Hi, we run a remote-attendance scheme at a university, and I'd like you to design a small humanoid that sits in a lecture for a student who can't be there. The student sees, hears and talks through it, and puts its hand up to ask a question. We need 5 a year, the first ones in students' hands this term. It needs arms that raise and wave, a head that turns 75° each way and nods 20°, a body that leans 20° to either side, and legs that can shift about while it sits. No walking, and the hands carry nothing. A raised hand must show above the head within 1.5 seconds and stay up for a couple of minutes.

Standing straight it has to fit a 900 mm cupboard, and one person carries it around, so 4.5 kg at most. It's used indoors, in the dry. The face is one of the phones we already own: 121 x 64 x 10 mm, 4 inch screen, charging and headphone sockets at opposite ends. The phone alone is too quiet for a lecture room. A laptop beside the seat controls the robot over USB. Power comes from our enclosed supplies, 5.5 V and 220 W, which stay outside the body. One switch must stop all movement.

Parts should stay under about $1,200 each, phone not counted. Student volunteers will build and mend these with hand tools, and they'll want the head and the electronics off on the bench but still connected while they work. Our workshop has a mill, lathe, 3D printers, laser cutter, sheet bender and welding bay, and we have outside suppliers for castings, mouldings, machined parts, powder prints and circuit boards. Tell me plainly where it falls short.

**Design reasoning**

**What a lecture asks of the joints**

The hard case is an arm passing through horizontal on its way up. I allow 0.37 kg for an arm that reaches 288 mm from shoulder to fingertip. With all its weight at half reach, it needs 0.37 x 9.81 x 0.144 = 0.52 N m. Held up at 160°, it needs only 0.52 x sin 20° = 0.18 N m, so a long wait for the lecturer is the easier case.

The legs rest on the seat. They have to change pose but not carry the body, and that decides how much drive I buy.

**One servo for 20 of 21 joints**

The body needs one chest axis, four axes in each arm, five in each leg and two in the neck. A standard metal-gear hobby servo of 40.7 x 20.5 x 39.5 mm gives 1.2 N m at stall on 4.8 V. I count on half of that, 0.6 N m, for lasting loads. Its position sensor and driver are inside.

Stronger servos at the hips would let the legs lift freely. They would also add cost and current at four joints of a robot that never walks. The cost aim settles it: one servo throughout, but for the chest's (see the lean below).

- Shoulder pitch and roll need up to 0.52 N m.
- Elbow and arm twist need about 0.2 N m, taking all of the arm except its servos, 0.19 kg, at the wrist 110 mm out.
- Head pitch needs about 0.3 N m, an estimate to be tested. The upright neck and hip yaw axes carry little gravity load.
- A leg held out freely needs about 0.85 N m at hip pitch and 1.0 at hip roll, also estimates. The servos give that only for moments, so the heels stay on the seat. Knee and ankle carry only part of that leg.
- Chest roll needs about 0.47 N m at a full 25° lean with the arms down, and 0.83 with one arm held out. Both arms and the face turned to the low side would need up to 1.4, which is past stall. Until the chest has its stronger servo, such a pose is limited to 10°. These too are estimates.

**A box and a fork round each bending joint**

A limb could hang on the servo's horn alone. The output journal is about 11 mm long, so a 1.2 N m side moment would load its bearings with roughly 110 N. A fork with a second pivot has its cheeks 57.9 mm apart between middles, and the same moment gives 21 N.

So shoulder roll, elbow, hip pitch, knee, ankle and head pitch each have a servo in a box of two plates and two spacers, with a fork round it. One cheek is screwed to the horn. The other turns on a 4 mm steel sleeve, and the lock nut stops on that sleeve, so tightening it cannot clamp the 3 mm cheek. The cheek floats 0.5 mm each way.

The box spacers stand 49.5 mm apart, the same as the servo's lug holes. One screw therefore holds lug, plate and spacer.

Shoulder pitch, arm twist, hip yaw and neck yaw do hang on the servo's own bearings. That keeps the chain short, at the price of some play.

**Sheet for the frame, prints where sheet fails**

At five robots a year, mould tooling never pays. Bent aluminium would be tougher, but each bracket needs bending, and thin sheet has no edge that can hold a nut. I choose 3 mm PETG sheet, laser-cut flat, in 52 patterns. Acrylic is stiffer, but cracks in a fall (see the end). A volunteer can recut a broken plate from the same file.

Sheet varies, so only 2.8 to 3.2 mm is used. Slots are 3.3 mm wide. Tabs stand out 2.7 mm, less than the thinnest sheet, so the washer always bears on the plate.

Nuts sit in T-slots with round reliefs, because cracks start at sharp corners. A 4-40 screw drawn to 70 N presses on 3 x (6.35 - 3.2) = 9.5 mm² of plate, which is 7.4 MPa. The screws have nylon patches, so they need not be tighter to stay locked.

Hands, feet, torso supports, neck plate and backpack connector are printed in PLA. They need solid shapes, or nuts and sockets at angles that one sheet cannot give.

**Fitting it into the cupboard**

From sole to hip roll axis is 425.85 mm, and from there to the crown 377.6 mm, so it stands 803 mm tall. Filling the 900 mm would make every lever 12% longer and raise the holding torques at least as much, for nothing the student needs.

The spine is two plates, 40.5 mm deep over their faces, with both hip roll servos and the chest servo between them. The chest turns on a pivot behind the spine and a horn in front of it, the hip links the other way round.

The electronics could go in the chest, but the shoulder servos leave 88 mm between their cases and the chest plates are 77.5 mm high. The 101.6 mm controller lies neither across nor upright. It goes in a backpack with the USB hub and the servo board, under a clear cover held by four screws.

**A phone for a face**

The phone lies sideways behind a 96 x 52 mm window and slides in from the top. Two stops 121.6 mm apart keep its lens at its own opening, and foam presses it to the face plate. It brings screen, camera, microphone and network at no parts cost. A self-powered speaker in the jaw supplies the volume.

**Power and leads**

At rated torque the model's 21 equal servos take 21 x 0.9 = 19 A. At stall they take 38 A, or 209 W at 5.5 V, against the supply's 220 W. Current runs through a 30 A inlet, a 50 A toggle switch, a 30 A fuse and a resettable fuse for each servo. The inlet is rated for 60 A peaks, and the main fuse is chosen to pass a short start.

Leads run outside the plates in loose loops, so the joints don't pull on them. A clamp in the backpack keeps their pull off the headers. The model's hub has its own adapter and feeds the controller and the phone.

**Building and mending it**

Most horns are screwed to their plates first. Each pivot is closed before a servo stands behind it, because a straight key must hold the screw from inside. The servo then goes in with its window plate and shuts the box. The limbs join the spine and chest, and the backpack is wired.

Head and backpack go on last. The three neck screws are reached through holes in the head's plates, with the neck turned by hand. I lay the robot out seated, with head and backpack off but still wired, since that is how the volunteers will work on it.

**Check against the brief**

- Height: met, 803 mm against 900.
- Mass: not shown yet. The estimate is 4.1 kg against 4.5, 3.8 for the parts and about 0.3 for the leads. The strap, the converter, the stronger chest servo and any brakes or springs have to share the other 0.4. To be weighed; if it comes out over, the larger plates need more windows.
- Raised hand above the head: met with the body upright. At 160° it stands about 73 mm over a level head, and about 46 mm with the face tipped fully up. A full lean to the same side brings it below the crown, so the control program must then raise the other arm.
- Raised within 1.5 s: to be tested. At 0.52 N m the servo should still turn at 375 x (1 - 0.52/1.2) = 212°/s, so 160° takes 0.75 s plus starting and stopping. Seated, the arm may first have to swing up to 80° forward, clear of the hips. If it swings back while it rises, that makes 80 + 160 = 240° and 1.13 s, again plus starting and stopping.
- Held for two minutes: 0.18 N m against 0.6. Servo heat to be tested.
- Head turn and nod: met for the angles, 90° each way and 25°. Holding the head up takes about 0.3 N m for a whole lecture. That must be tried, and if the servo overheats, a spring has to carry part of it.
- Lean of 20°: the joint gives 25°, and the servo should hold that with the arms down. Seated, the hands hang beside the hips, so both arms must first swing forward. That asks more of the chest servo and is to be tested. With one arm held out, a full lean lasts only moments. Missed with both arms and the face to the low side, where 10° is the limit and already needs 1.06 N m, so only for moments. The chest needs a stronger servo in the same case, 2 x 1.4 = 2.8 N m at stall on 5.5 V, as a second type to buy and stock. The 1.4 must be measured before it is bought, its horn and plate checked for that torque, its fuse and leads for the current.
- Legs shifting in the seat: open, even with the heels down. The drag of heels and thighs on the seat must be worked out against the servos' 0.6 N m, then tried. The legs can't be held out.
- Hands carry nothing: met, they are rigid.
- Indoors, in the dry: met, its open vents and boards need no seals there.
- Phone and USB control: met. Loudness to be tested.
- Supply: unproven for the servos. Full stall comes to 209 W, only 5% under the 220, and the 1.8 A behind it must be measured at 5.5 V. Missed for the rest: the hub needs its own 5 V adapter, and the speaker runs on a battery that must be charged. A 5 V converter in the backpack, fused and fed ahead of the switch, must replace the adapter and charge the speaker; it must step up as well as down, because servo starts pull the 5.5 V low. Its size, its place in the backpack and its leads have still to be worked out. With it and the new chest servo full stall may pass 220 W, so the controller must stagger the joints' starts, and sense the switch to do so when it is turned back on.
- One switch: it cuts all drives, but there are no brakes, so raised limbs sag when it is thrown. That is still movement. Unless the university agrees to it, which I have yet to ask, those joints need brakes or springs.
- Bench work while connected: met if the extension leads are cut for the bench layout.
- Hand tools: met. Changing a servo in a fork means taking off its horn cheek and the plate that carries it first. In the lower leg both servos come out together.
- First robots this term: to be seen. No piece waits for a mould, but the servo board, chest servo and converter must be ordered, and the PETG plates tested.
- Cost: not costed, so the $1,200 isn't shown. All parts, with the chest servo and converter, must be priced before ordering. One servo type for all joints but the chest, flat sheet and the phone as face keep the cost down.

The other weak spot is a fall. It would crack acrylic plates, and their broken edges cut, so the sheet is PETG. That is tougher but less stiff, so limbs and slots need testing in it, and a hard fall may still break a plate.

A strap of 25 mm webbing with a buckle comes with each robot and holds it to its seat. It runs crosswise between the two spine plates, past both sides of the backpack and round the seat's back. It is not drawn, and must be tried with the chest leaning, the arms swung back and the legs spread.

The model that follows has neither the stronger chest servo nor the converter yet. No robot may go out before these two and the sagging limbs are settled and the plates and strap tested.

design.py (build123d, millimetres) builds the pieces and their assembly, and ends with product, the parts list, where each made piece names the folder of its shop programs. Its other words: bodies: what moves as one, the first standing still; joins: how the copies of a body hold; joints: a tree, each at 0 in the pose drawn; cables: drawn only; order: each copy with the way it comes from, and how far; show: about six seconds of the product at work; yearly: how many are made in a year; spec: the ratings, loads, sizes and flows of such a product; drives: what moves each axis; tools: tool points with their payload. Part 1 of 3:

FILE: design.py
"""Ambassador Robot 001: a gesturing humanoid of laser-cut PETG with 21 hobby servos.

The body sits on the bench and faces +y. Its head, with the neck, is off and lies upside down at
its left, with the phone beside it; the backpack is off and lies behind the body. Both keep their
fixing screws and nuts, and stay wired. FITTED puts head, phone and backpack on, as the robot works.
"""
import math
from collections import defaultdict, namedtuple
from contextlib import contextmanager

from build123d import *


FITTED = False  # True: the joints run chest > neck yaw > head pitch > head, and the chest carries the backpack

# ---------------------------------------------------------------- sheet, tabs and T-slots
T, T_TOL = 3.0, 0.2  # PETG sheet; each sheet is gauged, and only 2.8 to 3.2 is cut
PLAY, SLOT_PLAY = 0.2, T_TOL + 0.1  # a slot takes the thickest sheet
SLOT = T + SLOT_PLAY
TAB, TAB_OUT = 20, T - T_TOL - 0.1  # a tab ends under the face of the thinnest sheet, so that the washer bears on the plate
EDGE_R, LEAD_IN = 2.5, 0.5
# The 4-40 screws are locked by a nylon patch and drawn 0.04 N m past its drag: 70 N, or 7.4 MPa under a nut.
POCKET_W, POCKET_L, RELIEF_R = 6.6, 2.8, 0.6  # holds the nut's flats; the face that the nut bears on ends in round reliefs
NUT_IN, LUG_NUT_IN, DEEP_NUT_IN = 4, 6, 10.5  # from a tab's root to its nut; deeper under a lug, and behind the phone
CHANNEL_W, CHANNEL_L = 3.2, {NUT_IN: 9.7, LUG_NUT_IN: 10.5, DEEP_NUT_IN: 16.1}  # each ends 0.6 or more past its screw's tip
HOLE_2, HOLE_4, HOLE_6 = 2.4, 3.2, 3.8  # clearance for 2-56, 4-40 and 6-32
ACCESS_D = 9.5  # over a horn's centre screw
LEAD_HOLE, LEAD_HOLE_OFF = (9, 3), 2.3  # passes a servo plug
PRINT_POCKET, PRINT_HOLE, PRINT_BORE = (6.7, 2.8), 3.4, (7.6, 2.4)  # in printed pieces: nut slot, hole, bore for a head

# ---------------------------------------------------------------- fasteners, UNC: diameter and pitch
UNC_2, UNC_4, UNC_6, M3 = (2.18, 0.454), (2.84, 0.635), (3.5, 0.794), (3, 0.5)
SHORT, LONG, FACE_SCREW_L, HORN_SCREW_L, CENTRE_SCREW_L = 12.7, 15.9, 19.05, 9.5, 8
CHEEK_SCREW_L, BACK_SCREW_L = 7.9, 6.35
WASHER_D, WASHER_T = 7.1, 0.6
CHEEK_WASHER_D, CHEEK_WASHER_T = 6.35, 0.5
FLAT_H = 2.4  # a flat head stands this high on its washer
NUT_AF, NUT_T = 6.35, 2.4
HORN_NUT_AF, HORN_NUT_T = 4.76, 1.6
PIVOT_WASHER_D, PIVOT_WASHER_T = 7.9, 0.8
LOCK_AF, LOCK_T, PIVOT_NUT_T = 7.9, 4.5, 2.8
SLEEVE_D, SLEEVE_BORE, SLEEVE_L = 4.76, 3.6, 4  # a pivot cheek runs on this, and the lock nut stops on it
PIVOT_HOLE = 5
PIVOT_GAP = PIVOT_NUT_T + (SLEEVE_L - T) / 2  # the cheek floats 0.5 each way, more than two box plates vary

# ---------------------------------------------------------------- standard servo (Power HD 1201MG)
# Its frame: origin on the shaft at the underside of the lugs, Z to the horn, X to the long end.
SERVO_L, SERVO_W, SERVO_H = 40.7, 20.5, 39.5
SERVO_DROP = 27.3  # lugs to the bottom of the case
SERVO_TOP = SERVO_H - SERVO_DROP
SHAFT_OFF = 10  # shaft to the middle of the case
LUG_PITCH, LUG_OFF, LUG_T, LUG_L = 49.5, 5, 2.5, 55
NEAR, FAR = SHAFT_OFF - LUG_PITCH / 2, SHAFT_OFF + LUG_PITCH / 2
LEAD_X, LEAD_Z = SHAFT_OFF - SERVO_L / 2, 6.5 - SERVO_DROP
GROMMET, GROMMET_TIP, GROMMET_L = (5.2, 2.2), (4.2, 1.6), 1.5
WINDOW = (41.2, 21)
NOTCH_W, NOTCH_R, NOTCH_L = 6.2, 2, 5.2  # at a window's end, under the lug: grommet and lead pass here
BOSS_TOP, SPLINE_TOP, SPLINE_D, SPLINE_TEETH = 12.7, 16.2, 5.8, 25
JOURNAL_D, JOURNAL_Z = 8, 2
HORN_TOP, HORN_T, HUB_D = 47.4 - SERVO_DROP, 2.5, 9  # the armed horns
DISC_TOP, DISC_D = 17.6, 25  # the flat round horn of the forks
STAR_R, LONG_R = 10, 20  # screw circles: six-armed and round horn, two-armed horn
STAR_SCREWS, STAR_BACK_SCREWS, LONG_SCREWS = (60, 180, 300), (0, 120, 240), (0, 180)
LINKAGE_D, LINKAGE_R = 1.4, (10, 13.2, 16.4, 23.5)  # the two-armed horn's own holes

# ---------------------------------------------------------------- the servo box and the fork round it
PLATE_L, PLATE_W, GAP = 60, 30, 28
BOX = GAP + 2 * T
SPACER_W = 28
FORK = DISC_TOP + BOX + PIVOT_GAP  # between the cheeks
SEAT = FORK / 2 - DISC_TOP  # middle of the fork to the servo's lugs
FORK_OFF = BOX / 2 - SEAT  # middle of the box to the middle of the fork
CHEEK_R, LIMB_R = 16.5, 15
POINT_L, POINT_R = 27, 4.5  # the pointed plate on a two-armed horn
BOX_HANG = HORN_TOP + T / 2 + FAR  # lugs of a twist servo to the shaft of the box on its horn

# ---------------------------------------------------------------- torso; origin between the hip roll axes, on the back
HIP_X, SPINE_H, SPINE_GAP = 25, 143, 34.5
SPINE_D = SPINE_GAP + 2 * T
SPINE_SLOT_W, SPINE_SLOT_Z = 7, (49, 92)
SUPPORT_W, SUPPORT_T, SUPPORT_BAR, SUPPORT_WEB = 52, 8, 11, 14

# ---------------------------------------------------------------- chest; origin on its roll axis
CHEST_X, SHOULDER_Z = 71.5, 37.5
CHEST_REAR = -PIVOT_GAP - T / 2
CHEST_FRONT = CHEST_REAR + LUG_PITCH  # the shoulder servos' lugs meet both plates
CHEST_TOP, CHEST_LEDGE, CHEST_SIDE_LOW, CHEST_LOW = 58, 54.5, 13.5, -19.5
COLLAR_X, CHEST_FOOT_X = 41, 13.5
CHEST_HOLE_D, CHEST_HOLE_X = 9.5, 51
SIDE_H = 48
NECK_SCREWS_REAR, NECK_SCREWS_FRONT = (-5,), (-20, 20)
RIB_FOOT, RIB_ANGLE, RIB_W, RIB_RELIEF, RIB_OUT = (7.5, 14), 45, 46, 17, 18
RIB_MID, RIB_END = (RIB_RELIEF + RIB_W) / 2, CHEST_REAR - T / 2 - RIB_OUT
RIB_SCREW = (RIB_FOOT[0] + RIB_W / 2 * math.cos(math.radians(RIB_ANGLE)), RIB_FOOT[1] + RIB_W / 2 * math.sin(math.radians(RIB_ANGLE)))
BREAST_Y = SPINE_D + HORN_TOP

# ---------------------------------------------------------------- arms
YOKE_H, YOKE_TAB, YOKE_L = 40, 32, 33  # YOKE_L: middle of the base to the roll axis
ELBOW_Z = 48.5
LIMB_Y, LIMB_START = 13, 30  # the two plates of a forearm or thigh: off the axis, and where they begin
CHEEK_L, CHEEK_HALF, CHEEK_SCREW, LIMB_TAB = 52, 17.5, 40, 16
LIMB_NECK = CHEEK_SCREW + LIMB_TAB / 2 + 1  # where a plate leaves its cheeks
WRIST, WRIST_W = 110, 28
FOREARM_RIB_AT, FOREARM_RIB_ANGLE, FOREARM_RIB_L = (78, 14.5), 12, 32
FOREARM_VENTS = ((43, 24), (52, 22), (96, 13), (103, 13))  # along the arm, length
ELBOW_NOTCH = (16, 12)  # in the front plate's end: clears the twist servo's lead with the elbow bent
TENON_L, TENON_W, HAND_SCREW_IN, HAND_SCREW_X = 14, 19, 7, 4.3
PALM = ((0, -14, 14, 0, 10.5), (8, -14.5, 16, -1, 10), (22, -16, 18, -3, 8), (40, -17, 17, -4, 5))  # along, back, front, middle, half thickness
FINGERS = ((-12, 68), (-4, 73), (4, 73), (12, 66))  # across, tip
FINGER_IN = (-3.7, -3)  # off the forearm's middle, at root and tip
FINGER_ROOT, FINGER_R, FINGER_TIP_R = 33, 3.9, 2.7
THUMB_ROOT, THUMB_TIP = (8, -3, 16), (30, -19, 33)

# ---------------------------------------------------------------- legs
LINK_X, LINK_GAP, LINK_END = 50, 19, 65  # roll axis to yaw axis; between the white plates; to the tip
LINK_REAR, LINK_FRONT = -HORN_TOP - T / 2, SPINE_D + PIVOT_GAP + T / 2
LINK_MID, LINK_SPAN = (LINK_REAR + LINK_FRONT) / 2, LINK_FRONT - LINK_REAR
LINK_L = 77.5
LINK_SCREWS, LINK_BACK_SCREWS = (30, 150, 270), (90, 210, 330)
LINK_NOTCH, LINK_NOTCH_X, LINK_NOTCH_R = (4, 1.5), LINK_X - 3, 1  # under the upper plate, for the yaw servo's lead
LINK_SCALLOP_AT, LINK_SCALLOP_D = (-6, NEAR), 10.5  # lets the driver at the lower support's front screws
YAW_Y = LINK_MID - SHAFT_OFF
THIGH, THIGH_IN, SHANK = 170, 25, 145
THIGH_NECK, THIGH_RIB_L = CHEEK_L + 1, 46
SHIN_Y, SHIN_L, SHIN_W, SHIN_TAB = 30, 88, 40, 60
SOLE_UNDER, SOLE_T = 34, 8  # ankle to the top of the sole
HEEL, TOE, FOOT_W, HEEL_W = 32.6, 104, 80, 69
FOOT_WINDOW, FOOT_WINDOW_AT = (48, 54), 64
FOOT_CHEEK, FOOT_TABS, FOOT_TAB = (-20, 34), (-9, 23), 14

# ---------------------------------------------------------------- head; origin at the top of the face, depths run back
FACE_W, FACE_H, FACE_R = 147, 119, 22
SCREEN, SCREEN_Z = (96, 52), 40  # shows the phone, which slides in from the top
CAMERA, CAMERA_X = (5.5, 18), 56.5
MOUTH_W, MOUTH_Z = 23, 89.5
DIMPLE_D, DIMPLES = 1.5, [(s * x, z) for s in (1, -1) for x in (32, 42) for z in (91.5, 96.5)]
HEAD_D, REAR_H = 112, 80
HEAD_SIDE_X, HEAD_SIDE_Z, HEAD_SIDE_H, HEAD_TAB, HEAD_TAB_OFF = 68.5, 41, 58, 30, 11
VENT, VENT_PITCH = (34, 5), 14
CROWN_Z, CROWN_W = 9.5, 102
FLOOR_Z, FLOOR_SCREW_X = 72.5, 37.5
PAD, PAD_T, PAD_GAP, PAD_X = 12, 3, 2, 40  # foam, squeezed by a third, presses the speaker to the face
PHONE_L, PHONE_W, PHONE_T, PHONE_R, PHONE_JACK_Y = 121, 64, 10, 9, -4
PHONE_PAD, PHONE_GAP, PHONE_PAD_X, PHONE_PAD_Z = (20, 12, 4), 3, 15, 64  # domed foam, squeezed by a quarter
PHONE_BACK = T + PHONE_T + PHONE_GAP + T / 2
STOP_X, STOP_H, STOP_D = PHONE_L / 2 + 0.3 + T / 2, 16, 29  # two stops keep the lens behind its window
PHONE_PLUG, PHONE_PLUG_L, MICRO_B, JACK_D = (6, 8), 14, (1.8, 6.9, 5.5), 3.5  # angled plugs: body, socket to lead; their pins
JAW_X, JAW_TOP, JAW_LOW, JAW_D, JAW_SCREW_Z = 63.5, 77, 114.5, 62, 92
CHIN_Z, CHIN_TAB_AT = 109.5, 25
SPEAKER_D, SPEAKER_FLAT, SPEAKER_L = 31.5, 15, 123  # it lies between the chin and the face's two nuts
GRILLE, GRILLE_PITCH, GRILLE_HOLE = (21, 5), 1.7, 0.9
CHARGE_X, BUTTON_X, BUTTON_WINDOW, BUTTON_WINDOW_X = 9, 21, (38, 20), 12  # on the speaker's back, beside its lead
RETAINER = T + SPEAKER_FLAT + SPEAKER_D / 2 + PAD_GAP + T / 2
NECK_D, NECK_DROP, NECK_CHEEK_W = 88, 31, 40  # pitch axis: behind the face, under the bottom plate
NECK_CHEEK_X = (FORK_OFF + (FORK + T) / 2, FORK_OFF - (FORK + T) / 2)  # horn, pivot
NECK_AHEAD = 6  # the yaw axis, ahead of the collar's middle
COLLAR_ROOM = (2 * (COLLAR_X + PLAY), LUG_PITCH + T + 2 * PLAY)  # inside the neck plate's skirt
NECK_SCREWS = [(x, s * LUG_PITCH / 2 - NECK_AHEAD) for s, row in ((-1, NECK_SCREWS_REAR), (1, NECK_SCREWS_FRONT)) for x in row]
# A straight driver reaches each of them through crown and bottom, with the neck turned by hand: 47 degrees either way
# for the front two, 59 for the rear one. The holes are given by depth and across
DRIVER_D, DRIVER_BEARING = 6, 202
FRONT_WAY = (NECK_D - math.hypot(*NECK_SCREWS[-1]), 0)
REAR_WAY = (NECK_D - math.hypot(*NECK_SCREWS[0]) * math.sin(math.radians(DRIVER_BEARING)),
            math.hypot(*NECK_SCREWS[0]) * math.cos(math.radians(DRIVER_BEARING)))
PLUG_HOLE_D, USB_WAY = 13, (NECK_D - 4, -46)  # pass the phone's plugs through the head's bottom

# ---------------------------------------------------------------- backpack, lying on its back
PACK_W, PACK_L, COVER_RIM = 130, 150, 4
PACK_DROP = 45  # its middle hangs this far under the rib screws, the leads' end down: the jaw passes over it
RIB_SOCKET, RIB_WALL = 10, 3  # the connector's sockets for the ribs' ends; a hexagon in each takes the rib's nut
CONNECTOR_L, CONNECTOR_H, CONNECTOR_BASE, CONNECTOR_Z = 56, RIB_SOCKET + T + PRINT_BORE[1], 4, 0.5
CONNECTOR_BAR, CONNECTOR_SCREW_Y, CONNECTOR_SCREW_Z = (11, 12), 18, 8.5  # its two bars take the side plates' screws
TAPE, TAPE_T = (38, 60), 2  # holds the hub
HUB, HUB_Y = (104, 38, 22), -44.5
PACK_BACK = CONNECTOR_Z + CONNECTOR_H + T / 2
PACK_MIDDLE, PACK_COVER = PACK_BACK + TAPE_T + HUB[2] + T + 0.5, 87
PACK_TAB_Y = 45
PACK_WINDOW, PACK_WINDOW_X, PACK_WINDOW_Y = (20, 70), 43, 18  # they lighten the back plate, beside the leads' loop
BOARD_WINDOW, BOARD_WINDOW_Y = (66, 36), 44  # and the middle one, under each board
CLIP_D, CLIP_T, CLIP_W, CLIP_ARM = 14.3, 1.5, 10, 13  # cable clamp, 9/16 inch
CLIP_Y, LOOP_R, LOOP_Y = 62, 18, 12  # the extension leads lie in a loop on the back plate
SPACER_H, BOARD_T = 5, 1.6
BOARD_Z = PACK_MIDDLE + T / 2 + SPACER_H
MEGA, MEGA_AT = (101.6, 53.3), (-52, -71)
MEGA_HOLES = ((14, 2.5), (15.2, 50.8), (90.2, 50.8), (96.5, 2.5))  # Arduino Mega 2560
BOARD, BOARD_R, BOARD_Y = (104, 56), 2, 44
BOARD_HOLES = [(x, y) for x in (-47, 47) for y in (-23, 23)]
MEGA_SCREWS = [(MEGA_AT[0] + x, MEGA_AT[1] + y) for x, y in MEGA_HOLES]
BOARD_SCREWS = [(x, BOARD_Y + y) for x, y in BOARD_HOLES]
SERVOS, PIN, HEADER_PITCH = 21, 2.54, 4
HEADER_X, HEADER_Y = [(k - SERVOS // 2) * HEADER_PITCH for k in range(SERVOS)], -8
SIGNAL_X, SIGNAL_Y = [(k - SERVOS / 2) * PIN for k in range(SERVOS + 1)], -24
PLUS_AT, MINUS_AT, TERMINAL_W, TERMINAL_H = (45.5, 12.5), (36.5, -21.5), 9, 7  # M4 terminals for ring lugs, 50 A
FUSE_AT, FUSE_PEG_D = (29.6, 12.5), 2.4  # the peg of the main fuse's holder
PANEL_Z, SWITCH_Y, SOCKET_Y = 66, 7, -11
SWITCH, SWITCH_TAG_Y, SWITCH_TAG_L = (17, 29, 17), 9, 9  # toggle switch: body, and its screw terminals
BUSH, BUSH_FLAT = (11.9, 0.794), 5.3  # its bushing, 15/32-32, with a flat
XT60, XT60_FLANGE, XT60_SCREW_Y, XT60_PIN_Y, XT60_CUP_L = (11.5, 18, 11), (16, 34, 2.5), 12.5, 3.6, 4.5  # XT60E-M panel plug
MEGA_USB, MEGA_PINS, MEGA_ROWS, MEGA_HEADER_H = (1.8, 38), (95.25, 29.2), 18, 8.5
USB_SOCKET, USB_A, USB_B, USB_IN, USB_GRIP = (16, 12, 11), (4.5, 12), (8.4, 7.8), 9, 20
HUB_PORTS, HUB_PITCH = 7, 13
PLUG_W, PLUG_T, PLUG_L, LEAD_PLUG_L = 7.8, 2.6, 14, 22  # servo plug, 3 x 2.54
HEADER_BASE, PIN_W, PIN_L, PIN_TAIL, PIN_HOLE = 2.5, 0.64, 6, 3, 1  # pin header, 2.54 pitch
CONTACT_GRIP = 0.02
PLUG_TOP = HEADER_BASE + PLUG_L

# ---------------------------------------------------------------- the pose; joint angles count from standing straight
SEAT_H, LEAN, CHEST_ROLL = 85.8, 2.4, 5.9
POSE = {
    "left": {"shoulder pitch": -5.5, "shoulder roll": 6.9, "arm twist": -2, "elbow": 39.5,
             "hip roll": 8.6, "hip yaw": 0, "hip pitch": 92.8, "knee": 0, "ankle": -3},
    "right": {"shoulder pitch": 6, "shoulder roll": -4.5, "arm twist": -2, "elbow": 41.3,
              "hip roll": 1, "hip yaw": 4, "hip pitch": 92.8, "knee": 0, "ankle": -3},
    "": {"chest roll": CHEST_ROLL, "neck yaw": 0, "head pitch": 0},
}
RANGES = {"chest roll": (-25, 25), "shoulder pitch": (-35, 145), "shoulder roll": (-10, 160), "arm twist": (-90, 90),
          "elbow": (-10, 120), "hip roll": (-10, 30), "hip yaw": (-45, 45), "hip pitch": (-20, 110), "knee": (-5, 100),
          "ankle": (-45, 25), "neck yaw": (-90, 90), "head pitch": (-25, 25)}
# With head and backpack on, a full lean asks 0.47 N m of chest roll with the arms down and 0.83 with one held out. With both arms and
# the face turned to the low side it would ask up to 1.4, past the servo's stall: such a pose may lean 10 at most, which asks 1.06.
# Seated, the hands hang beside the hips and the feet lie side by side: these must make way before a joint runs through its range.
LEFT_ARM_UP, RIGHT_ARM_UP = {"left shoulder pitch": 80}, {"right shoulder pitch": 70}
MAKE_WAY = {"chest roll": LEFT_ARM_UP | RIGHT_ARM_UP, "right shoulder pitch": {"right shoulder roll": 25},
            "left shoulder roll": LEFT_ARM_UP, "left arm twist": LEFT_ARM_UP,
            "right shoulder roll": RIGHT_ARM_UP, "right arm twist": RIGHT_ARM_UP, "right elbow": RIGHT_ARM_UP,
            "left hip roll": {"left hip yaw": -15}, "right hip roll": RIGHT_ARM_UP | {"right hip yaw": -15},
            "left hip yaw": LEFT_ARM_UP | RIGHT_ARM_UP | {"right hip yaw": -45},
            "right hip yaw": LEFT_ARM_UP | RIGHT_ARM_UP | {"left hip yaw": -45}}
HEAD_AT, HEAD_TURN = (-300, 29, 0), -118
PACK_AT, PHONE_AT = (0, -310, 0), (-128, 160)  # the phone's place is given from the head

# ---------------------------------------------------------------- tabs of each plate
# x, y: middle of the root; angle: the way it points; off: its screw, to the left; nut: 0 for no screw
Tab = namedtuple("Tab", "x y angle width off nut", defaults=(TAB, 0, NUT_IN))


def spacer_tabs(gap, y=0, lug=LUG_OFF, back=LUG_OFF):
    return [Tab(gap / 2, y, 0, off=lug, nut=LUG_NUT_IN), Tab(-gap / 2, y, 180, off=-back)]


def both_ends(half, x=0, **how):
    return [Tab(x, half, 90, **how), Tab(x, -half, -90, **how)]


LEAD_SIDE = LUG_OFF + 1  # at the lead's end the rear screw makes way for the lead hole
FAR_TABS = spacer_tabs(GAP)
LEAD_TABS = spacer_tabs(GAP, lug=-LUG_OFF, back=LEAD_SIDE)
SPINE_TABS = spacer_tabs(SPINE_GAP, back=-LUG_OFF)
ARM_REAR_TABS = [Tab(0, -T, 90, off=-LUG_OFF, nut=LUG_NUT_IN), *spacer_tabs(GAP, -ELBOW_Z, -LUG_OFF, -LUG_OFF)]
ARM_FRONT_TABS = [Tab(0, -T, 90, off=LUG_OFF, nut=LUG_NUT_IN), *spacer_tabs(GAP, -ELBOW_Z, LUG_OFF, -LEAD_SIDE)]
CHEST_TABS = [Tab(s * (CHEST_X - T), SHOULDER_Z, 90 - 90 * s, off=-s * LUG_OFF, nut=LUG_NUT_IN) for s in (1, -1)]
RIB_TABS = [Tab(RIB_MID, BREAST_Y, 90)]
RIB_END_TABS = [Tab(RIB_W / 2, RIB_END, -90, 0, nut=LUG_NUT_IN)]
COLLAR_TABS = [[Tab(x, CHEST_TOP, 90, 0, nut=LUG_NUT_IN) for x in row] for row in (NECK_SCREWS_REAR, NECK_SCREWS_FRONT)]
YOKE_TABS = both_ends(FORK / 2, width=YOKE_TAB)
LIMB_TABS = both_ends(FORK / 2, CHEEK_SCREW, width=LIMB_TAB)
KNEE_TABS = [t._replace(x=THIGH - CHEEK_SCREW, y=t.y - THIGH_IN) for t in LIMB_TABS]
WEB_TABS = both_ends(LIMB_Y - T / 2)
FOREARM_RIB_TABS = [WEB_TABS[0], WEB_TABS[1]._replace(nut=0)]
LINK_TABS = both_ends(LINK_GAP / 2, LINK_X, off=-LUG_OFF)
LINK_REAR_TABS = [LINK_TABS[0]._replace(off=-LEAD_SIDE), LINK_TABS[1]]  # the upper nut stands clear of the lead's notch
SHIN_TABS = [Tab(SHANK / 2, SHIN_Y, 90, SHIN_TAB)]
FOOT_CHEEK_TABS = [Tab(SOLE_UNDER, y, 0, FOOT_TAB, nut=LUG_NUT_IN) for y in FOOT_TABS]
HEAD_SIDE_TABS = [Tab(T, HEAD_SIDE_Z - 3, 180, HEAD_TAB, HEAD_TAB_OFF, DEEP_NUT_IN), Tab(HEAD_D - T, HEAD_SIDE_Z - 3, 0, HEAD_TAB, -HEAD_TAB_OFF)]
FLOOR_TABS = [*(Tab(T, s * FLOOR_SCREW_X, 180, 0, nut=DEEP_NUT_IN) for s in (1, -1)), *(Tab(HEAD_D - T, s * 50, 0) for s in (1, -1))]
STOP_TABS = [Tab(STOP_D - 10, FLOOR_Z - T / 2, 90, 14)]
CROWN_TABS = [Tab(PHONE_BACK + T / 2, 0, 180, 40), Tab(HEAD_D - T, 0, 0, 40)]
PHONE_BACK_TABS = [Tab(0, FLOOR_Z - T / 2, 90, 40, nut=0)]
JAW_TABS = [Tab(T, JAW_SCREW_Z, 180)]
CHIN_TABS = both_ends(JAW_X - T / 2, CHIN_TAB_AT)
RETAINER_TABS = both_ends(JAW_X - T / 2, JAW_SCREW_Z, width=16)
NECK_TABS = [Tab(NECK_DROP, 0, 0, 26)]
PACK_TABS = [t for y in (-PACK_TAB_Y, PACK_TAB_Y) for t in (Tab(PACK_W / 2, y, 0), Tab(-PACK_W / 2, y, 180))]
COVER_TABS = [Tab(y, PACK_COVER - T / 2, 90) for y in (-PACK_TAB_Y, PACK_TAB_Y)]
THIGH_RIB_ANGLE = -math.degrees(math.atan2(THIGH_IN, THIGH - 2 * THIGH_NECK))


# ================================================================ sketch features
def belt(*circles):
    """The face inside a belt laid anticlockwise round circles (x, y, r); r = 0 is a sharp corner, r < 0 a hollow."""
    runs = []
    for (x0, y0, r0), (x1, y1, r1) in zip(circles, circles[1:] + circles[:1]):
        step = Vector(x1 - x0, y1 - y0)
        out = step.normalized().rotate(Axis.Z, -math.degrees(math.acos((r0 - r1) / step.length)))
        runs.append(Edge.make_line(Vector(x0, y0) + out * r0, Vector(x1, y1) + out * r1))
    arcs = [Edge.make_tangent_arc(a @ 1, a % 1, b @ 0) for a, b in zip(runs, runs[1:] + runs[:1]) if (a @ 1 - b @ 0).length > 1e-6]
    return Face(Wire(runs + arcs))


def about_x(*upper):
    """The circles of an outline's upper half, from right to left, and their mirror images."""
    return (*upper, *((x, -y, r) for x, y, r in upper[::-1] if y))


def about_y(*right):
    """The circles of an outline's right half, from bottom to top, and their mirror images."""
    return (*right, *((-x, y, r) for x, y, r in right[::-1] if x))


def tabs(sites):
    """Tabs, each with the channel for its screw and the pocket for its nut."""
    for t in sites:
        with Locations(Location((t.x, t.y), t.angle)):
            if t.width:
                Polygon(*[c[:2] for c in about_x((TAB_OUT, t.width / 2 - LEAD_IN, 0), (TAB_OUT - LEAD_IN, t.width / 2, 0),
                                                 (-TAB_OUT, t.width / 2, 0))], align=None)
            if t.nut:
                with Locations((2 * T, t.off)):  # its round corners start no crack
                    RectangleRounded(2 * T + CHANNEL_L[t.nut], CHANNEL_W, 0.5, align=(Align.MAX, Align.CENTER), mode=Mode.SUBTRACT)
                with Locations((-t.nut, t.off)):
                    Rectangle(POCKET_L, POCKET_W, align=(Align.MAX, Align.CENTER), mode=Mode.SUBTRACT)
                with Locations((-t.nut - RELIEF_R, t.off)):
                    SlotCenterToCenter(POCKET_W, 2 * RELIEF_R, rotation=90, mode=Mode.SUBTRACT)


def slots(points, angle=0, tab=TAB):
    with Locations(*points):
        Rectangle(tab + SLOT_PLAY, SLOT, rotation=angle, mode=Mode.SUBTRACT)


def holes(points, d):
    with Locations(*points):
        Circle(d / 2, mode=Mode.SUBTRACT)


def windows(points, size, angle=0, r=0.5):
    with Locations(*points):
        RectangleRounded(*size, r, rotation=angle, mode=Mode.SUBTRACT)


def polar(r, angles, centre=(0, 0)):
    return [(centre[0] + r * math.cos(math.radians(a)), centre[1] + r * math.sin(math.radians(a))) for a in angles]


def horn_holes(r=STAR_R, angles=STAR_SCREWS):
    holes([(0, 0)], ACCESS_D)
    holes(polar(r, angles), HOLE_2)


def axle_holes(driven):
    """A cheek either sits on a horn or turns on a pivot's sleeve."""
    if driven:
        horn_holes()
    else:
        holes([(0, 0)], PIVOT_HOLE)


def servo_window(x=0, y=0, angle=0):
    """The window of a servo whose shaft is at x, y, and the notch for its lead."""
    end = SHAFT_OFF - WINDOW[0] / 2
    windows(polar(SHAFT_OFF, [angle], (x, y)), WINDOW, angle)
    with Locations(Location((x, y), angle)):
        add(belt(*about_x((end + 1, NOTCH_W / 2, 0), (end - NOTCH_L + NOTCH_R, 0, NOTCH_R))), mode=Mode.SUBTRACT)


def servo_seat(x=0, y=0, angle=0, window=True):
    """Slots for two spacers under a servo's lugs, and its window or the pivot hole in line with its shaft."""
    slots([p for d in (NEAR, FAR) for p in polar(d, [angle], (x, y))], angle + 90)
    if window:
        servo_window(x, y, angle)
    else:
        holes([(x, y)], HOLE_6)


def rib_slots(middle, width):
    for s in (1, -1):
        x, y = polar(middle, [RIB_ANGLE], RIB_FOOT)[0]
        slots([(s * x, y)], s * RIB_ANGLE, width)


def span(x0, x1, y0, y1, r=0):
    """A rectangle between its edges, with round corners if r."""
    with Locations(((x0 + x1) / 2, (y0 + y1) / 2)):
        if r:
            RectangleRounded(x1 - x0, y1 - y0, r)
        else:
            Rectangle(x1 - x0, y1 - y0)


# ================================================================ servo boxes
def make_window_plate(window=True):
    with BuildPart() as plate:
        with BuildSketch():
            with Locations((SHAFT_OFF, 0)):
                RectangleRounded(PLATE_L, PLATE_W, EDGE_R)
            servo_seat(window=window)
        extrude(amount=T)
    return plate.part


def make_pivot_plate():
    return make_window_plate(window=False)


def lead_hole(y=0):
    windows([(LEAD_Z + BOX / 2, y)], LEAD_HOLE, 90, 1)


def make_spacer(gap=GAP, sites=FAR_TABS, lead=None):
    with BuildPart() as plate:
        with BuildSketch():
            Rectangle(gap, SPACER_W)
            tabs(sites)
            if lead is not None:
                windows([(LEAD_Z + T + gap / 2, lead)], LEAD_HOLE, 90, 1)
        extrude(amount=T)
    return plate.part


def make_lead_spacer():
    return make_spacer(GAP, LEAD_TABS, -LEAD_HOLE_OFF)


def make_pointed_plate():
    with BuildPart() as plate:
        with BuildSketch():
            tip = POINT_L - POINT_R
            add(belt((GAP / 2, -PLATE_W / 2, 0), (GAP / 2, PLATE_W / 2, 0), (0, tip, POINT_R),
                     (-GAP / 2, PLATE_W / 2, 0), (-GAP / 2, -PLATE_W / 2, 0), (0, -tip, POINT_R)))
            tabs(FAR_TABS)
            holes(polar(LONG_R, [a + 90 for a in LONG_SCREWS]), HOLE_2)
        extrude(amount=T)
    return plate.part


# ================================================================ spine and chest
def spine_outline():
    add(belt(*about_y((0, -60, -45), (HIP_X + 5, -10.5, 10), (HIP_X + 9, 31, 10), (HIP_X - 1, 44, -3), (123, 70, -100),
                      (29.5, SPINE_H - 9, 4), (9, SPINE_H + 15, 5.5))))
    windows([(0, sum(SPINE_SLOT_Z) / 2)], (SPINE_SLOT_W, SPINE_SLOT_Z[1] - SPINE_SLOT_Z[0]), r=1.5)


def make_spine_rear():
    with BuildPart() as plate:
        with BuildSketch():
            spine_outline()
            servo_seat(0, SPINE_H, -90, window=False)
            for s in (1, -1):
                servo_window(s * HIP_X, 0, 90)
            holes([(s * HIP_X + d, z) for s in (1, -1) for d in (LUG_OFF, -LUG_OFF) for z in (NEAR, FAR)], HOLE_4)
        extrude(amount=T)
    return plate.part


def make_spine_front():
    with BuildPart() as plate:
        with BuildSketch():
            spine_outline()
            servo_seat(0, SPINE_H, -90)
            holes([(s * HIP_X, 0) for s in (1, -1)], HOLE_6)
            holes([(s * (HIP_X - LUG_OFF), z) for s in (1, -1) for z in (NEAR, FAR)], HOLE_4)
        extrude(amount=T)
    return plate.part


def make_spine_spacer():
    return make_spacer(SPINE_GAP, SPINE_TABS)


def make_spine_lead_spacer():
    return make_spacer(SPINE_GAP, SPINE_TABS, 0)


def make_torso_support():
    """Two bars with nut slots and a web between them; the hip leads pass beside the web."""
    bar_y, screw_x = (SPINE_GAP - SUPPORT_BAR) / 2, HIP_X - LUG_OFF
    with BuildPart() as support:
        with BuildSketch():
            with Locations((0, bar_y), (0, -bar_y)):
                RectangleRounded(SUPPORT_W, SUPPORT_BAR, 1.5)
            Rectangle(SUPPORT_WEB, SPINE_GAP)
            with GridLocations(2 * screw_x, SPINE_GAP - 2 * NUT_IN - PRINT_POCKET[1], 2, 2):
                Rectangle(*PRINT_POCKET, mode=Mode.SUBTRACT)
        extrude(amount=SUPPORT_T / 2, both=True)
        with Locations((screw_x, 0), (-screw_x, 0)):
            Cylinder(PRINT_HOLE / 2, SPINE_GAP, rotation=(90, 0, 0), mode=Mode.SUBTRACT)
    return support.part


def chest_outline(collar_tabs):
    edge = CHEST_X - T
    Polygon(*[c[:2] for c in about_y((CHEST_FOOT_X, CHEST_LOW, 0), (edge, CHEST_SIDE_LOW, 0), (edge, CHEST_LEDGE, 0),
                                     (COLLAR_X, CHEST_LEDGE, 0), (COLLAR_X, CHEST_TOP, 0))], align=None)
    tabs(CHEST_TABS + collar_tabs)


def make_chest_rear():
    with BuildPart() as plate:
        with BuildSketch():
            chest_outline(COLLAR_TABS[0])
            rib_slots(RIB_W / 2, RIB_W)
            holes([(x, SHOULDER_Z) for x in (-CHEST_HOLE_X, 0, CHEST_HOLE_X)], CHEST_HOLE_D)
            holes([(0, 0)], PIVOT_HOLE)
        extrude(amount=T)
    return plate.part


def make_chest_front():
    with BuildPart() as plate:
        with BuildSketch():
            chest_outline(COLLAR_TABS[1])
            rib_slots(RIB_MID, RIB_W - RIB_RELIEF)
            add(belt((45, -35, 0), (0, 0, 23), (-45, -35, 0)), mode=Mode.SUBTRACT)  # the chest servo swings here
        extrude(amount=T)
    return plate.part


def make_chest_side():
    with BuildPart() as plate:
        with BuildSketch():
            top = CHEST_TOP - SHOULDER_Z
            span(SHAFT_OFF - PLATE_L / 2, SHAFT_OFF + PLATE_L / 2, top - SIDE_H, top, EDGE_R)
            servo_seat()
        extrude(amount=T)
    return plate.part


def make_chest_rib():
    """Its shoulder lies between the chest plates. The front carries the breast plate, the rear the backpack."""
    rear, front = CHEST_REAR + T / 2, CHEST_FRONT - T / 2
    with BuildPart() as plate:
        with BuildSketch():
            span(0, RIB_W, RIB_END, rear)
            span(RIB_RELIEF, RIB_W, rear, BREAST_Y)
            span(RIB_RELIEF - 2, RIB_W + 2.5, rear, front)
            tabs(RIB_TABS + RIB_END_TABS)
        extrude(amount=T)
    return plate.part


def make_breast_plate():
    with BuildPart() as plate:
        with BuildSketch():
            add(belt(*about_y((0, 0, CHEEK_R), (38, 43, 8))))
            rib_slots(RIB_MID, TAB)
            horn_holes(angles=[a + 90 for a in STAR_SCREWS])
        extrude(amount=T)
    return plate.part


# ================================================================ arms
def make_yoke_base():
    with BuildPart() as plate:
        with BuildSketch():
            Rectangle(YOKE_H, FORK)
            tabs(YOKE_TABS)
            horn_holes()
        extrude(amount=T)
    return plate.part


def make_yoke_cheek(driven=False):
    with BuildPart() as plate:
        with BuildSketch():
            add(belt(*about_x((YOKE_L + 1, YOKE_H / 2 - 5.5, 5.5), (0.5, 0, CHEEK_R + 0.5))))
            slots([(YOKE_L, 0)], 90, YOKE_TAB)
            axle_holes(driven)
        extrude(amount=T)
    return plate.part


def make_yoke_horn_cheek():
    return make_yoke_cheek(driven=True)


def make_arm_rear(sites=ARM_REAR_TABS, leads=False):
    with BuildPart() as plate:
        with BuildSketch():
            low, waist = -ELBOW_Z - PLATE_W / 2 + 1, -ELBOW_Z + PLATE_W / 2 + 1
            add(belt(*about_y((GAP / 2, low, 0), (GAP / 2, waist, 0), (PLATE_W / 2, -T, 0))))
            tabs(sites)
            if leads:
                windows([(0, LEAD_Z)], LEAD_HOLE, r=1)
                lead_hole(LEAD_HOLE_OFF - ELBOW_Z)
        extrude(amount=T)
    return plate.part


def make_arm_front():
    return make_arm_rear(ARM_FRONT_TABS, leads=True)


def make_limb_cheek(driven=False):
    with BuildPart() as plate:
        with BuildSketch():
            add(belt(*about_x((CHEEK_L - 3, CHEEK_HALF - 3, 3), (LIMB_START, CHEEK_HALF - 10, 10), (0, 0, LIMB_R))))
            slots([(CHEEK_SCREW, LIMB_Y), (CHEEK_SCREW, -LIMB_Y)], 0, LIMB_TAB)
            axle_holes(driven)
        extrude(amount=T)
    return plate.part


def make_limb_horn_cheek():
    return make_limb_cheek(driven=True)


def make_forearm_back(front=False):
    with BuildPart() as plate:
        with BuildSketch():
            add(belt(*about_x((WRIST, WRIST_W / 2, 0), (LIMB_NECK, FORK / 2, 0), (LIMB_START, FORK / 2, 0))))
            tabs(LIMB_TABS)
            for s in (1, -1):
                slots([(FOREARM_RIB_AT[0], s * FOREARM_RIB_AT[1])], -s * FOREARM_RIB_ANGLE)
            for x, length in () if front else FOREARM_VENTS:
                with Locations((x, 0)):
                    SlotOverall(length, T, rotation=90, mode=Mode.SUBTRACT)
            if front:
                holes([(WRIST - HAND_SCREW_IN, s * HAND_SCREW_X) for s in (1, -1)], HOLE_4)
                windows([(LIMB_START, 0)], ELBOW_NOTCH, r=4)
        extrude(amount=T)
    return plate.part


def make_forearm_front():
    return make_forearm_back(front=True)


def make_forearm_rib(length=FOREARM_RIB_L, sites=FOREARM_RIB_TABS):
    with BuildPart() as plate:
        with BuildSketch():
            Rectangle(length, 2 * LIMB_Y - T)
            tabs(sites)
        extrude(amount=T)
    return plate.part


def digit(root, tip, r0, r1):
    """A tapered finger with a round tip."""
    way = Vector(tip) - Vector(root)
    with BuildPart(mode=Mode.PRIVATE) as finger:
        with BuildSketch(Plane.XZ):
            add(belt((0, 0, r0), (0, way.length - r1, r1)))
            split(bisect_by=Plane.YZ)
        revolve(axis=Axis.Z)
    return Plane(root, z_dir=way) * finger.part


def make_right_hand():
    """Z runs from the wrist to the finger tips, the thumb is at +X and the palm faces -Y."""
    inner = LIMB_Y - T / 2
    with BuildPart() as hand:
        for z, back, front, middle, half in PALM:
            with BuildSketch(Plane.XY.offset(z)):
                with Locations(((back + front) / 2, middle)):
                    RectangleRounded(front - back, 2 * half, 3.5)
        loft()
        for x, tip in FINGERS:
            add(digit((x, FINGER_IN[0], FINGER_ROOT), (0.9 * x, FINGER_IN[1], tip), FINGER_R, FINGER_TIP_R))
        add(digit(THUMB_ROOT, THUMB_TIP, 5.5, 3.3))
        with BuildSketch():  # the tenon between the forearm's plates, with slots for two nuts
            span(PLAY - inner, inner, -TENON_W / 2, TENON_W / 2, 1.5)
        extrude(amount=-TENON_L)
        chamfer(hand.faces().sort_by(Axis.Z)[0].edges(), LEAD_IN)
        with BuildSketch(Plane.XY.offset(-TENON_L)):
            with Locations(*[(inner - NUT_IN - PRINT_POCKET[1] / 2, s * HAND_SCREW_X) for s in (1, -1)]):
                Rectangle(*PRINT_POCKET, rotation=90)
        extrude(amount=TENON_L - HAND_SCREW_IN + 4, mode=Mode.SUBTRACT)
        with BuildSketch(Plane.YZ.offset(inner)):
            with Locations(*[(s * HAND_SCREW_X, -HAND_SCREW_IN) for s in (1, -1)]):
                Circle(PRINT_HOLE / 2)
        extrude(amount=-CHANNEL_L[LUG_NUT_IN], mode=Mode.SUBTRACT)
    return hand.part


def make_left_hand():
    with BuildPart() as hand:
        add(make_right_hand())
        mirror(about=Plane.XZ, mode=Mode.REPLACE)
    return hand.part


# ================================================================ legs
def link_outline(sites):
    step = LINK_X - PLATE_W / 2 - PLAY
    add(belt(*about_x((LINK_END, LINK_GAP / 2, 0), (step, LINK_GAP / 2, 0), (step, LINK_GAP / 2 + T - 0.5, 0), (0, 0, CHEEK_R))))
    tabs(sites)


def make_link_rear():
    with BuildPart() as plate:
        with BuildSketch():
            link_outline(LINK_REAR_TABS)
            horn_holes(angles=LINK_SCREWS)
            holes(polar(STAR_R, LINK_BACK_SCREWS), UNC_2[0])  # tapped 2-56
            with Locations((LINK_NOTCH_X, LINK_GAP / 2 - LINK_NOTCH[1])):
                RectangleRounded(LINK_NOTCH[0], LINK_GAP, LINK_NOTCH_R, align=(Align.CENTER, Align.MIN), mode=Mode.SUBTRACT)
        extrude(amount=T)
    return plate.part


def make_link_front():
    with BuildPart() as plate:
        with BuildSketch():
            link_outline(LINK_TABS)
            holes([(0, 0)], PIVOT_HOLE)
            holes([LINK_SCALLOP_AT], LINK_SCALLOP_D)
        extrude(amount=T)
    return plate.part


def make_link_top(lugs=()):
    with BuildPart() as plate:
        with BuildSketch():
            RectangleRounded(LINK_L, PLATE_W, EDGE_R)
            slots([(LINK_SPAN / 2, 0), (-LINK_SPAN / 2, 0)], 90)
            if lugs:
                servo_window(-SHAFT_OFF)
                holes(lugs, HOLE_4)
            else:
                windows([(0, 0)], WINDOW)
        extrude(amount=T)
    return plate.part


def make_link_bottom():
    return make_link_top([(s * LUG_PITCH / 2, s * LUG_OFF) for s in (1, -1)])


def make_thigh_plate():
    """It carries the knee inward of the hip."""
    half, far = FORK / 2, THIGH - THIGH_NECK
    with BuildPart() as plate:
        with BuildSketch():
            Polygon((LIMB_START, -half), (THIGH_NECK, -half), (far, -half - THIGH_IN), (THIGH - LIMB_START, -half - THIGH_IN),
                    (THIGH - LIMB_START, half - THIGH_IN), (far, half - THIGH_IN), (THIGH_NECK, half), (LIMB_START, half), align=None)
            tabs(LIMB_TABS + KNEE_TABS)
            slots([(THIGH / 2, -THIGH_IN / 2)], THIGH_RIB_ANGLE)
            with Locations((CHEEK_SCREW, 0), (THIGH - CHEEK_SCREW, -THIGH_IN)):
                with GridLocations(9, 0, 2, 1):
                    SlotOverall(22, T, rotation=90, mode=Mode.SUBTRACT)
        extrude(amount=T)
    return plate.part


def make_thigh_rib():
    return make_forearm_rib(THIGH_RIB_L, WEB_TABS)


def make_shank_outer(window=True):
    """X runs from the knee to the ankle; both servos stand across the leg."""
    back, front, half = SHAFT_OFF - PLATE_L / 2, SHAFT_OFF + PLATE_L / 2, PLATE_W / 2
    with BuildPart() as plate:
        with BuildSketch():
            ledge = (SHANK - SHIN_L) / 2 - 1
            add(belt((4 - half, back + 4, 4), (half, back + 8, 8), (SHANK / 2, back - 50, -60), (SHANK - half, back + 8, 8),
                     (SHANK + half - 4, back + 4, 4), (SHANK + half - 3, front - 3, 3), (SHANK - half + 2, front - 3, 3), (SHANK - ledge, SHIN_Y, 0),
                     (ledge, SHIN_Y, 0), (half - 2, front - 3, 3), (3 - half, front - 3, 3)))
            tabs(SHIN_TABS)
            for x in (0, SHANK):
                servo_seat(x, 0, 90, window)
        extrude(amount=T)
    return plate.part


def make_shank_inner():
    return make_shank_outer(window=False)


def make_shin_plate():
    with BuildPart() as plate:
        with BuildSketch():
            RectangleRounded(SHIN_L, SHIN_W, EDGE_R)
            slots([(0, s * (GAP + T) / 2) for s in (1, -1)], 0, SHIN_TAB)
        extrude(amount=T)
    return plate.part


def make_foot_cheek(driven=False):
    with BuildPart() as plate:
        with BuildSketch():
            add(belt((SOLE_UNDER, FOOT_CHEEK[0], 0), (SOLE_UNDER, FOOT_CHEEK[1], 0), (SOLE_UNDER - 10, FOOT_CHEEK[1] - 4, 4), (0, 0, LIMB_R)))
            tabs(FOOT_CHEEK_TABS)
            axle_holes(driven)
        extrude(amount=T)
    return plate.part


def make_foot_horn_cheek():
    return make_foot_cheek(driven=True)


def make_foot():
    """X runs from the ankle to the toes; the sole lies on z = 0. Left and right are alike."""
    sites = [(x, s * (FORK + T) / 2) for x in FOOT_TABS for s in (1, -1)]
    with BuildPart() as foot:
        with BuildSketch():
            add(belt(*about_x((TOE - 26, FOOT_W / 2 - 26, 26), (45, FOOT_W / 2 - 30, 30), (12 - HEEL, HEEL_W / 2 - 12, 12))))
            windows([(FOOT_WINDOW_AT, 0)], FOOT_WINDOW, r=10)
        extrude(amount=SOLE_T)
        fillet(foot.faces().sort_by(Axis.Z)[-1].edges(), 1)
        with BuildSketch(Plane.XY.offset(SOLE_T)):  # ledges that square the cheeks
            with Locations(*[(sum(FOOT_CHEEK) / 2, s * (FORK / 2 - 2 - PLAY)) for s in (1, -1)]):
                RectangleRounded(FOOT_CHEEK[1] - FOOT_CHEEK[0], 4, 1)
        extrude(amount=3)
        with BuildSketch(Plane.XY.offset(SOLE_T - T)):
            with Locations(*sites):
                Rectangle(FOOT_TAB + 2 * PLAY, T + 2 * PLAY)
        extrude(amount=T, mode=Mode.SUBTRACT)
        with BuildSketch():
            with Locations(*sites):
                Circle(PRINT_HOLE / 2)
        extrude(amount=SOLE_T, mode=Mode.SUBTRACT)
        with BuildSketch():  # the screw heads sink into the sole
            with Locations(*sites):
                Circle(PRINT_BORE[0] / 2)
        extrude(amount=PRINT_BORE[1], mode=Mode.SUBTRACT)
    return foot.part


# ================================================================ head
def head_slots():
    slots([(s * HEAD_SIDE_X, HEAD_SIDE_TABS[0].y) for s in (1, -1)], 90, HEAD_TAB)


def make_face_plate():
    """Y runs down from the crown."""
    with BuildPart() as plate:
        with BuildSketch():
            span(-FACE_W / 2, FACE_W / 2, 0, FACE_H, FACE_R)
            windows([(0, SCREEN_Z)], SCREEN, r=1)
            windows([(CAMERA_X, SCREEN_Z)], CAMERA, r=1)
            with Locations((0, MOUTH_Z)):
                Circle(MOUTH_W / 2, mode=Mode.SUBTRACT)
            span(-MOUTH_W, MOUTH_W, MOUTH_Z - MOUTH_W / 2 - 1, MOUTH_Z)
            holes(DIMPLES, DIMPLE_D)
            holes([(s * FLOOR_SCREW_X, FLOOR_Z) for s in (1, -1)], HOLE_4)
            head_slots()
            slots([(s * JAW_X, JAW_SCREW_Z) for s in (1, -1)], 90)
        extrude(amount=T)
    return plate.part


def make_head_rear():
    with BuildPart() as plate:
        with BuildSketch():
            add(belt(*about_y((FACE_W / 2 - FACE_R, FACE_R, FACE_R), (FACE_W / 2 - 6, REAR_H - 6, 6))))
            windows([(0, REAR_H + 4)], (70, 20), r=5)  # the neck swings back into this
            head_slots()
            slots([(0, CROWN_Z)], 0, CROWN_TABS[1].width)
            slots([(t.y, FLOOR_Z) for t in FLOOR_TABS[2:]])
            with Locations((0, HEAD_SIDE_Z)):
                with GridLocations(VENT_PITCH, 0, 7, 1):
                    SlotOverall(*VENT, rotation=90, mode=Mode.SUBTRACT)
        extrude(amount=T)
    return plate.part


def make_head_side():
    with BuildPart() as plate:
        with BuildSketch():
            span(T, HEAD_D - T, HEAD_SIDE_Z - HEAD_SIDE_H / 2, HEAD_SIDE_Z + HEAD_SIDE_H / 2)
            tabs(HEAD_SIDE_TABS)
            with Locations((HEAD_D / 2, HEAD_SIDE_Z - 2)):
                with GridLocations(VENT_PITCH, 0, 4, 1):
                    SlotOverall(*VENT, rotation=90, mode=Mode.SUBTRACT)
        extrude(amount=T)
    return plate.part


def make_head_top():
    with BuildPart() as plate:
        with BuildSketch():
            span(PHONE_BACK + T / 2, HEAD_D - T, -CROWN_W / 2, CROWN_W / 2)
            tabs(CROWN_TABS)
            holes([FRONT_WAY, REAR_WAY], DRIVER_D)
        extrude(amount=T)
    return plate.part

def make_head_bottom():
    with BuildPart() as plate:
        with BuildSketch():
            span(T, HEAD_D - T, -HEAD_SIDE_X - T / 2, HEAD_SIDE_X + T / 2)
            tabs(FLOOR_TABS)
            slots([(NECK_D, x) for x in NECK_CHEEK_X], 0, NECK_TABS[0].width)
            slots([(PHONE_BACK, 0)], 90, PHONE_BACK_TABS[0].width)
            slots([(STOP_TABS[0].x, s * STOP_X) for s in (1, -1)], 0, STOP_TABS[0].width)
            holes([REAR_WAY], DRIVER_D)
            holes([FRONT_WAY, USB_WAY], PLUG_HOLE_D)  # the speaker's lead and the USB lead go up to the phone
        extrude(amount=T)
    return plate.part


def make_phone_back():
    with BuildPart() as plate:
        with BuildSketch():
            span(-CROWN_W / 2, CROWN_W / 2, CROWN_Z - 5.5, FLOOR_Z - T / 2, 1)
            tabs(PHONE_BACK_TABS)
            slots([(0, CROWN_Z)], 0, CROWN_TABS[0].width)
            windows([(0, SCREEN_Z - 4)], (CROWN_W - 16, 38), r=6)
            windows([(t.y, FLOOR_Z) for t in FLOOR_TABS[:2]], (POCKET_W + 2, 3 * T), r=1)  # over the face's nuts
        extrude(amount=T)
    return plate.part


def make_phone_stop():
    """It stands on the head's bottom at one end of the phone, whose round corner leads it in."""
    with BuildPart() as plate:
        with BuildSketch():
            floor = FLOOR_Z - T / 2
            add(belt((T + PLAY, floor, 0), (T + PLAY + 2, floor - STOP_H + 2, 2), (STOP_D - 4, floor - STOP_H + 4, 4), (STOP_D, floor, 0)))
            tabs(STOP_TABS)
        extrude(amount=T)
    return plate.part


def make_jaw_side():
    with BuildPart() as plate:
        with BuildSketch():
            add(belt((T, JAW_TOP, 0), (JAW_D - 3, JAW_TOP + 3, 3), (JAW_D - 12, JAW_LOW - 12, 12), (T, JAW_LOW, 0)))
            tabs(JAW_TABS)
            slots([(CHIN_TAB_AT, CHIN_Z)])
            slots([(RETAINER, JAW_SCREW_Z)], 90, RETAINER_TABS[0].width)
        extrude(amount=T)
    return plate.part


def make_chin_plate():
    half = JAW_X - T / 2
    with BuildPart() as plate:
        with BuildSketch():
            add(belt(*about_x((JAW_D - 12, half - 12, 12), (T, half, 0))))
            tabs(CHIN_TABS)
            holes([FRONT_WAY], DRIVER_D + 2)
        extrude(amount=T)
    return plate.part


def make_speaker_retainer():
    with BuildPart() as plate:
        with BuildSketch():
            span(JAW_TOP, CHIN_Z - T / 2 - PLAY, T / 2 - JAW_X, JAW_X - T / 2)
            tabs(RETAINER_TABS)
            windows([(JAW_SCREW_Z, BUTTON_WINDOW_X)], BUTTON_WINDOW, 90, 8)  # for the lead, a charging plug, and a finger on the button
        extrude(amount=T)
    return plate.part


def make_neck_cheek(driven=False):
    with BuildPart() as plate:
        with BuildSketch():
            add(belt(*about_x((NECK_DROP, NECK_CHEEK_W / 2, 0), (0, 0, CHEEK_R))))
            tabs(NECK_TABS)
            axle_holes(driven)
        extrude(amount=T)
    return plate.part


def make_neck_horn_cheek():
    return make_neck_cheek(driven=True)


def make_neck_plate():
    """A lid on the chest's collar: its skirt locates it, and three screws go into the collar's T-slots."""
    with BuildPart() as lid:
        with BuildSketch(Plane.XY.offset(-T)):
            with Locations((0, -NECK_AHEAD)):
                RectangleRounded(COLLAR_ROOM[0] + 2 * T, COLLAR_ROOM[1] + 2 * T, 4)
        extrude(amount=2 * T)
        with BuildSketch():
            with Locations((0, -NECK_AHEAD)):
                Rectangle(*COLLAR_ROOM)
        extrude(amount=-T, mode=Mode.SUBTRACT)
        chamfer(lid.faces().sort_by(Axis.Z)[0].inner_wires()[0].edges(), 2 * LEAD_IN)
        with BuildSketch():  # the skirt is open where the nuts wait while the head is off
            with Locations(*NECK_SCREWS):
                Rectangle(NUT_AF + 3, 4 * T)
        extrude(amount=-T, mode=Mode.SUBTRACT)
        with Locations((0, 0, T)):
            Hole(ACCESS_D / 2)
            with Locations(*polar(STAR_R, STAR_SCREWS)):
                Hole(HOLE_2 / 2)
            with Locations(*NECK_SCREWS):
                Hole(PRINT_HOLE / 2)
    return lid.part


# ================================================================ backpack
def make_pack_layer(screws, openings, size):
    with BuildPart() as plate:
        with BuildSketch():
            Rectangle(PACK_W, PACK_L)
            tabs(PACK_TABS)
            holes(screws, HOLE_4)
            windows(openings, size, r=6)
        extrude(amount=T)
    return plate.part


def make_pack_back():
    return make_pack_layer([(-LOOP_R - CLIP_ARM, CLIP_Y)], [(s * PACK_WINDOW_X, PACK_WINDOW_Y) for s in (1, -1)], PACK_WINDOW)


def make_pack_cover():
    """It lifts off after four screws, for the fuse, the plugs and the boards."""
    with BuildPart() as plate:
        with BuildSketch():
            RectangleRounded(PACK_W + 2 * (T + COVER_RIM), PACK_L, 4)
            slots([(s * (PACK_W + T) / 2, t.x) for s in (1, -1) for t in COVER_TABS], 90)
        extrude(amount=T)
    return plate.part


def make_pack_middle():
    return make_pack_layer(MEGA_SCREWS + BOARD_SCREWS, [(0, s * BOARD_WINDOW_Y) for s in (1, -1)], BOARD_WINDOW)


def bushing(play=0):
    """The section of the switch's bushing; its flat keeps it from turning."""
    with BuildSketch(mode=Mode.PRIVATE) as section:
        Circle(BUSH[0] / 2 + play)
        split(bisect_by=Plane.YZ.offset(BUSH_FLAT + play), keep=Keep.BOTTOM)
    return section.sketch.face()


def make_pack_usb_side(power=False):
    with BuildPart() as plate:
        with BuildSketch():
            span(-PACK_L / 2, PACK_L / 2, 0, PACK_COVER - T / 2, 4)
            tabs(COVER_TABS)
            slots([(y, z) for y in (-PACK_TAB_Y, PACK_TAB_Y) for z in (PACK_BACK, PACK_MIDDLE)])
            holes([(s * CONNECTOR_SCREW_Y - PACK_DROP, CONNECTOR_Z + CONNECTOR_SCREW_Z) for s in (1, -1)], HOLE_4)
            if power:
                with Locations((SWITCH_Y, PANEL_Z)):
                    add(bushing(PLAY / 2), mode=Mode.SUBTRACT)
                windows([(SOCKET_Y, PANEL_Z)], (XT60[0] + 2 * PLAY, XT60[1] + 2 * PLAY), r=1)
                holes([(SOCKET_Y, PANEL_Z + s * XT60_SCREW_Y) for s in (1, -1)], HOLE_4)
            else:
                windows([(MEGA_AT[1] + MEGA_USB[1], BOARD_Z + 8)], (20, 16), r=2)  # USB-B plug
                windows([(HUB_Y, PACK_BACK + TAPE_T + (T + HUB[2]) / 2)], (30, 12), r=2)  # the hub's plugs to the host and its adapter
        extrude(amount=T)
    return plate.part


def make_pack_power_side():
    return make_pack_usb_side(power=True)
